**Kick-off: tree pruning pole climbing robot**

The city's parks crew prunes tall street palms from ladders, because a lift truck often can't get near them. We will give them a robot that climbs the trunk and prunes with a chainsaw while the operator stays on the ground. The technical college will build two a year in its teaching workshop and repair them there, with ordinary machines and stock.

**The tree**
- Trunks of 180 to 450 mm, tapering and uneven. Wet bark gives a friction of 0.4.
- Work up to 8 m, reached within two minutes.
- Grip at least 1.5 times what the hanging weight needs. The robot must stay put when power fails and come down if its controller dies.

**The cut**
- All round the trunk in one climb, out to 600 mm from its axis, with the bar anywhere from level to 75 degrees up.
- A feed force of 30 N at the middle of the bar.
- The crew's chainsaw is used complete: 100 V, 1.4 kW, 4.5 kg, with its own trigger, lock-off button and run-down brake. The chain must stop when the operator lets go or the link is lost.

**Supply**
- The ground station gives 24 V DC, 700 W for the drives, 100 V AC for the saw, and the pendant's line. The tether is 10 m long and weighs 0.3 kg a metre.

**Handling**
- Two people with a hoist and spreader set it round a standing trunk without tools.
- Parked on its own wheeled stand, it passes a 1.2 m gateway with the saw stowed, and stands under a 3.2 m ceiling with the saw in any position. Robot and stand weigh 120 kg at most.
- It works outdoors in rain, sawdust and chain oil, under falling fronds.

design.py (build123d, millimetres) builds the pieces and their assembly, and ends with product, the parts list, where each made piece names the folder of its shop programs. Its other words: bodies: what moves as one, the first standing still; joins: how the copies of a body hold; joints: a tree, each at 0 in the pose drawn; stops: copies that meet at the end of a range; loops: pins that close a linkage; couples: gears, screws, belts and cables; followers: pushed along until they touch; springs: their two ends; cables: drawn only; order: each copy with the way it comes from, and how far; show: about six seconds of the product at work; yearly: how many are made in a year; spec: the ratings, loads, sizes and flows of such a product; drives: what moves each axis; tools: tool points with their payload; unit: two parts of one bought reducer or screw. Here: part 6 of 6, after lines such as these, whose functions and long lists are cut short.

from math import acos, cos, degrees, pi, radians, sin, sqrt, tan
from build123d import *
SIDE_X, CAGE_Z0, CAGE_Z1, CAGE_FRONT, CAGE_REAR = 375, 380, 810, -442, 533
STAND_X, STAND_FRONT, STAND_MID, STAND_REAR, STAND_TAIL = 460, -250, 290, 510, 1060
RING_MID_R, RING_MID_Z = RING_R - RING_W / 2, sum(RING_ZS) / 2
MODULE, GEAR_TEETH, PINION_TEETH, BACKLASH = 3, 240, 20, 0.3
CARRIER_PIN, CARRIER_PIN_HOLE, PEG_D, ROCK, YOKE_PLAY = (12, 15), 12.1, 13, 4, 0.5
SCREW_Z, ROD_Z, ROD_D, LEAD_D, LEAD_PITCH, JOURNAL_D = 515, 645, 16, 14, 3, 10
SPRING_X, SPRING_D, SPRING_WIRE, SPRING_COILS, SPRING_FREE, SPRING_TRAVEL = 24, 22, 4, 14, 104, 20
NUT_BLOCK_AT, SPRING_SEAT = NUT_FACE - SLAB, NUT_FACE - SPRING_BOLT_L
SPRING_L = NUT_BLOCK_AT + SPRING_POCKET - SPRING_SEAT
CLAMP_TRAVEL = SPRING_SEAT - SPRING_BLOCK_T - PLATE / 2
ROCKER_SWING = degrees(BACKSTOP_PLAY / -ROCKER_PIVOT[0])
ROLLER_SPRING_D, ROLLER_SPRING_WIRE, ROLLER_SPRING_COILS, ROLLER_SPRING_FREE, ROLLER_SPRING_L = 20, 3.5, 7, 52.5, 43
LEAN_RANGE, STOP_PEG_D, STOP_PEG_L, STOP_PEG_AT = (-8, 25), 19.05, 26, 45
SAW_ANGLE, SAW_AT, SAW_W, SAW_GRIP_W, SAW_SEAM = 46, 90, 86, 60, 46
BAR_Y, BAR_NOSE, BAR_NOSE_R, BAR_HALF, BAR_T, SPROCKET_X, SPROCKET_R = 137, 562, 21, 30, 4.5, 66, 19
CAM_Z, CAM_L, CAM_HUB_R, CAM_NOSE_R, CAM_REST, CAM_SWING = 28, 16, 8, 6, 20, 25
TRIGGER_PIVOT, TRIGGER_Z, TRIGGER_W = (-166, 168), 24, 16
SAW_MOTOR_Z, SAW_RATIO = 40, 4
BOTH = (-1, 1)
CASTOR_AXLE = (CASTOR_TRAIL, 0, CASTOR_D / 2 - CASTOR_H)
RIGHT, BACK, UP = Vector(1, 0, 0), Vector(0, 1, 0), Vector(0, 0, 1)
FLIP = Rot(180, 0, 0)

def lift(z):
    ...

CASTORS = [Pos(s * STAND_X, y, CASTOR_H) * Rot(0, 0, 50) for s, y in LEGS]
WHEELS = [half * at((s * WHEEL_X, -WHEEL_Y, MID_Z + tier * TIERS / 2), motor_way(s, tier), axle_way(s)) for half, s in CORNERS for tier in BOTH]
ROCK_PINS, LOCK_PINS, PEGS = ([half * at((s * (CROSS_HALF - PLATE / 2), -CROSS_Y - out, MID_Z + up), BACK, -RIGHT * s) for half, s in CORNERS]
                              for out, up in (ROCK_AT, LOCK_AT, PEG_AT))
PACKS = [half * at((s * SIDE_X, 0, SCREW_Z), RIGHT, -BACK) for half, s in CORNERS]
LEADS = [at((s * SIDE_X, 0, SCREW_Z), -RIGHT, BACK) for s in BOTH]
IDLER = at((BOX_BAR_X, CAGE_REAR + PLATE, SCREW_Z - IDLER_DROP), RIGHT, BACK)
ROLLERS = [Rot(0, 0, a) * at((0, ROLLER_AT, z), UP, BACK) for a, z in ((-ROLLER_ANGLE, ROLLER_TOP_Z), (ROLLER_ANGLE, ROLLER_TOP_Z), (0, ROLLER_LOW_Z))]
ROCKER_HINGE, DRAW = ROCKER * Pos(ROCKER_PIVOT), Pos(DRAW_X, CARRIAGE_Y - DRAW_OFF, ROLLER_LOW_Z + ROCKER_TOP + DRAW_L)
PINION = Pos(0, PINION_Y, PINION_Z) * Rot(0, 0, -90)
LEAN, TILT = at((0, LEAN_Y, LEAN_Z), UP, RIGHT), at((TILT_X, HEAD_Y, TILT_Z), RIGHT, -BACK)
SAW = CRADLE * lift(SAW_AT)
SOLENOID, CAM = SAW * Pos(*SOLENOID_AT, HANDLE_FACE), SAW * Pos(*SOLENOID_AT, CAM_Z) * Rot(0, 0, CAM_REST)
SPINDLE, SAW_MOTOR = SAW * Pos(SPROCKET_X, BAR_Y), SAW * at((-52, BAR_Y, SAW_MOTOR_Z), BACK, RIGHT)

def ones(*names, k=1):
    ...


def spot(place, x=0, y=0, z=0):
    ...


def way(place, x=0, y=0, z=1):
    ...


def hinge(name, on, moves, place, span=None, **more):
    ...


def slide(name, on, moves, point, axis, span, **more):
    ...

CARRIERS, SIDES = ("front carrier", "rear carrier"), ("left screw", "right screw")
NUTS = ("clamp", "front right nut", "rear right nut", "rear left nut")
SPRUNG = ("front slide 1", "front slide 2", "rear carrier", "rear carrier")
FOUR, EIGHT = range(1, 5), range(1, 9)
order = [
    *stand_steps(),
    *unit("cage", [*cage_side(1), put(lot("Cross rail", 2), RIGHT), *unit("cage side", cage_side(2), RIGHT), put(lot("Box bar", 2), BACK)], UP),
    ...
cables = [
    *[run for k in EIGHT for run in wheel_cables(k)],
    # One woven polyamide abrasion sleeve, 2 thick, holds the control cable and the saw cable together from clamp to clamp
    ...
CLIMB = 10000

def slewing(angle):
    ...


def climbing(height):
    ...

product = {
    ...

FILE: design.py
    "joints": [
        # It only rests on the stand's four pins; at work its wheels drive it up a trunk, which isn't drawn, as far as the tether reaches
        slide("climb", "stand", "frame", (SIDE_X, STAND_FRONT, CAGE_Z0), UP, [0, CLIMB], loose=True),
        # The castors also swivel on their own ball races
        *[hinge(f"castor {k}", "stand", f"castor {k}", c * Pos(CASTOR_AXLE) * Rot(90, 0, 0)) for k, c in enumerate(CASTORS, 1)],
        *[slide(name, "frame", f"nut {k}", spot(pack, z=NUT_BLOCK_AT), -way(pack), [0, CLAMP_TRAVEL]) for k, (name, pack) in enumerate(zip(NUTS, PACKS), 1)],
        *[hinge(side, "frame", side, lead) for side, lead in zip(SIDES, LEADS)],
        hinge("idler", "frame", "idler", IDLER),
        *[slide(f"springs {k}", f"nut {k}", SPRUNG[k - 1], spot(PACKS[k - 1], z=NUT_BLOCK_AT), way(PACKS[k - 1]), [0, SPRING_TRAVEL], after={"clamp": 100}) for k in (1, 2, 3)],
        hinge("carrier rock", "front slide 1", "front carrier", ROCK_PINS[0], [-ROCK, ROCK], after={"clamp": 100}, holds_by="load"),  # both tiers follow taper and swellings
        *[hinge(f"wheel {k}", CARRIERS[k > 4], f"wheel {k}", WHEELS[k - 1]) for k in EIGHT],
        hinge("slew", "frame", "carriage", lift(RING_MID_Z), [-185, 185]),
        hinge("pinion", "carriage", "pinion", PINION),
        hinge("rocker", "carriage", "rocker", ROCKER_HINGE * FLIP, [0, ROCKER_SWING]),
        *[hinge(f"roller {k}", "carriage" if k < 3 else "rocker", f"roller {k}", roller) for k, roller in enumerate(ROLLERS, 1)],  # the rails turn them by friction
        hinge("lean", "carriage", "mast", LEAN * FLIP, LEAN_RANGE),
        hinge("tilt", "mast", "saw", TILT, [-SAW_ANGLE, 90 - SAW_ANGLE]),
        hinge("chain", "saw", "sprocket", SPINDLE * lift(SAW_W)),  # the chain runs round the bar with it, but is drawn as one still loop
        hinge("armature", "saw", "armature", SAW_MOTOR),
        hinge("cam", "saw", "cam", SOLENOID, [0, CAM_SWING]),
        hinge("trigger", "saw", "trigger", SAW * Pos(*TRIGGER_PIVOT, TRIGGER_Z), [0, 11]),
    ],
    "loops": [{"between": ["front carrier", "front slide 2"], "at": spot(ROCK_PINS[1]), "axis": way(ROCK_PINS[0])}],
    "followers": [{"joint": "trigger", "between": ["Saw trigger-1", "Trigger cam-1"], "toward": -1}],
    "stops": [{"joint": joint, "at": end, "between": pair} for joint, end, *pair in (
        ("clamp", 0, "Lead nut-4", "Stop collar-1"), ("clamp", CLAMP_TRAVEL, "Spring block-1", "Middle post-1"),
        *[(f"springs {k}", end, copy, f"Nut block-{k}") for k in (1, 2, 3) for end, copy in ((0, f"Spring bolt-{2 * k}"), (SPRING_TRAVEL, f"Slide block-{k}"))],
        *[("carrier rock", k * ROCK, "Yoke peg-1", "End plate-1") for k in BOTH],
        ("rocker", 0, "Track roller-3", "Ring rail-1"), ("rocker", ROCKER_SWING, "Roller rocker-1", "Backstop screw-1"),
        *[("lean", end, "Mast foot-1", f"Stop peg-{k}") for k, end in enumerate(LEAN_RANGE, 1)],
        *[("tilt", end - SAW_ANGLE, "Saw cradle-1", "Cover spacer-2") for end in (0, 90)])],
    "couples": [
        {"follows": "left screw", "drive": "clamp", "ratio": -360 / LEAD_PITCH, "between": ["Front lead screw-1", "Lead nut-1"], "unit": True},
        {"follows": "right screw", "drive": "left screw", "between": ["Pulley-2", "Pulley-1"], "belt": "Belt-1"},
        {"follows": "idler", "drive": "left screw", "between": ["Idler wheel-1", "Pulley-1"], "belt": "Belt-1"},
        *[{"follows": NUTS[k - 1], "drive": SIDES[j - 1], "ratio": -LEAD_PITCH / 360, "between": [f"Lead nut-{k}", f"{screw}-{j}"], "unit": True}
          for k, screw, j in ((2, "Front lead screw", 2), (3, "Lead screw", 2), (4, "Lead screw", 1))],
        {"follows": "pinion", "drive": "slew", "ratio": GEAR_TEETH / PINION_TEETH, "between": ["Pinion-1", "Ring gear-1"]},
        {"follows": "armature", "drive": "chain", "ratio": SAW_RATIO, "between": ["Saw armature-1", "Saw spindle-1"], "unit": True},
    ],
    # When the grip sensors trip, four springs press a carrier with 3,200 N, of which its slides pass 87% at a bush friction of 0.1, 72% at 0.2 (usual) and 53% at 0.3.
    # The roller spring's 460 N press the low roller with 1,200 N, which holds the carriage without play up to 75 N m. Beyond that the rocker bears on its backstop,
    # and the mast has given by 0.2 degrees. At the drives' peak the low roller takes 4,500 N.
    "springs": [*[{"copy": f"Clamp spring-{2 * k + j + 1}", "from": [SPRUNG[k], spot(pack, s * SPRING_X, 0, SPRING_SEAT)],
                   "to": [f"nut {k + 1}", spot(pack, s * SPRING_X, 0, SPRING_SEAT + SPRING_L)]} for k, pack in enumerate(PACKS) for j, s in enumerate(BOTH)],
                {"copy": "Roller spring-1", "from": ["carriage", spot(DRAW, z=-ROLLER_SPRING_L)], "to": ["rocker", spot(DRAW)]}],
    "drives": [
        # Weight, tether, rolling drag and speeding up ask 17 N m of a wheel; 60 W through a worm gearbox that passes 38% give 24
        *[{"joint": f"wheel {k}", "by": ones("Wheel motor", "Wheel motor output", k=k), "rated": 22, "peak": 33, "speed": 54, "brake": True} for k in EIGHT],
        {"joint": "slew", "by": ones("Slew motor", "Slew motor shaft"), "rated": 30, "peak": 45, "speed": 15, "brake": True},  # peak: the driver's current limit
        {"joint": "clamp", "by": ones("Clamp motor", "Clamp motor output"), "rated": 6200, "peak": 7300, "speed": 2.5, "brake": True},
        *[{"joint": joint, "by": ones("Pivot motor", "Pivot motor output", k=k), "rated": 45, "peak": 70, "speed": 10, "brake": True} for k, joint in ((1, "lean"), (2, "tilt"))],
        {"joint": "chain", "by": ones("Saw stator", "Saw armature"), "rated": 1.2, "peak": 3, "speed": 41000, "brake": True},  # braked as the trigger is let go
        {"joint": "cam", "by": ones("Solenoid", "Solenoid shaft"), "rated": 0.4, "peak": 0.4, "speed": 500},
    ],
    "tools": [{"on": "Saw bar-1", "at": spot(SAW, BAR_NOSE + BAR_NOSE_R, BAR_Y, SAW_W), "payload_kg": 0}],  # the payload is the saw, which is drawn
    # Supply, by the tether from the ground station: 24 V DC 40 A; 100 V AC 14 A with earth, behind the station's slow 20 A, 15 mA breaker, which is reset from the ground.
    # 24 V plus: drive inlet > 40 A fuse > contactor 1 > fuse block > drivers 1 to 6; first 3 A fuse > safety relay, coil 1 and controller board, which makes 5 V 0.5 A;
    # second 3 A fuse > coil 2 and solenoid. Minus is never switched: drive inlet > the fuse block's 0 V bus > each driver, safety relay and board.
    # 100 V: mains inlet > current sensor > contactor 2 > saw cable, 3 x 2.5 mm2 > junction box > saw plug. The controller backs the feed off above 16 A,
    # or above the lean or tilt motor's rated current, which a blunt chain raises.
    # Earth: mains inlet > studs of box and lid, lugs of carriage and head, all on bare metal; the box's four screws bond the cage. The saw is double insulated.
    # Drivers 1 to 4: the eight wheel motors with brakes and encoders, a cable each. Driver 5: clamp motor (own cable) and slew motor. Driver 6: lean and tilt motors.
    # Control cable, 18 x 0.75 mm2: three motors 6, slew brake 2, solenoid 2, 24 V 2, the three absolute encoders' bus 2, video 2, home sensor 1, earth 1.
    # Grip and open sensors have a cable each to the board. Each of them, the carriage's 24 V and the pendant has a self-resetting fuse of its own.
    # The pendant talks RS-485; after 0.2 s of silence the controller stops everything.
    # Stop button, pendant's stop and its hold-to-run switch open the safety relay, whose two outputs feed the contactors' coils and the solenoid: the drives' brakes close,
    # the mains is cut, and the trigger springs back, which opens the saw's own switch and brakes the chain. A welded contactor blocks the reset.
    # Saw enable, hard-wired: second output > saw key switch > pendant's saw button > coil 2 and solenoid. The crew keeps the key while it works at the machine.
    # Rescue: a key at the ground station, by way of the pendant's stop and hold-to-run, pulls the rescue relay, which hands coil 1 and the drivers' bus to the pendant.
    # It is then driven down with the board dead or the stop button latched; the saw stays off. Without power it is roped by its eyes and the clamp is wound open by hand.
    "cables": cables,
    "order": order,
    "show": [
        {"move": {"clamp": 150, "lean": 15}, "seconds": 1.2},
        {"move": climbing(400), "seconds": 1.5},
        {"move": {**slewing(120), "tilt": 40}, "seconds": 1.2},
        {"move": {"lean": -1, "cam": CAM_SWING, "chain": -720}, "seconds": 0.6},
        {"move": {"tilt": -40, "chain": -3600}, "seconds": 1.2},
        {"move": {**slewing(-70), "tilt": 0, "chain": -7200}, "seconds": 1.5},
        {"move": {**climbing(0), **slewing(0), "lean": 0, "cam": 0}, "seconds": 1.2},
    ],
    # Volts and watts are the drives'; the saw takes another 1,400 W at 100 V
    "spec": {"grams": 90000, "size": [None, None, 2830], "volts": 24, "watts": 700},
}
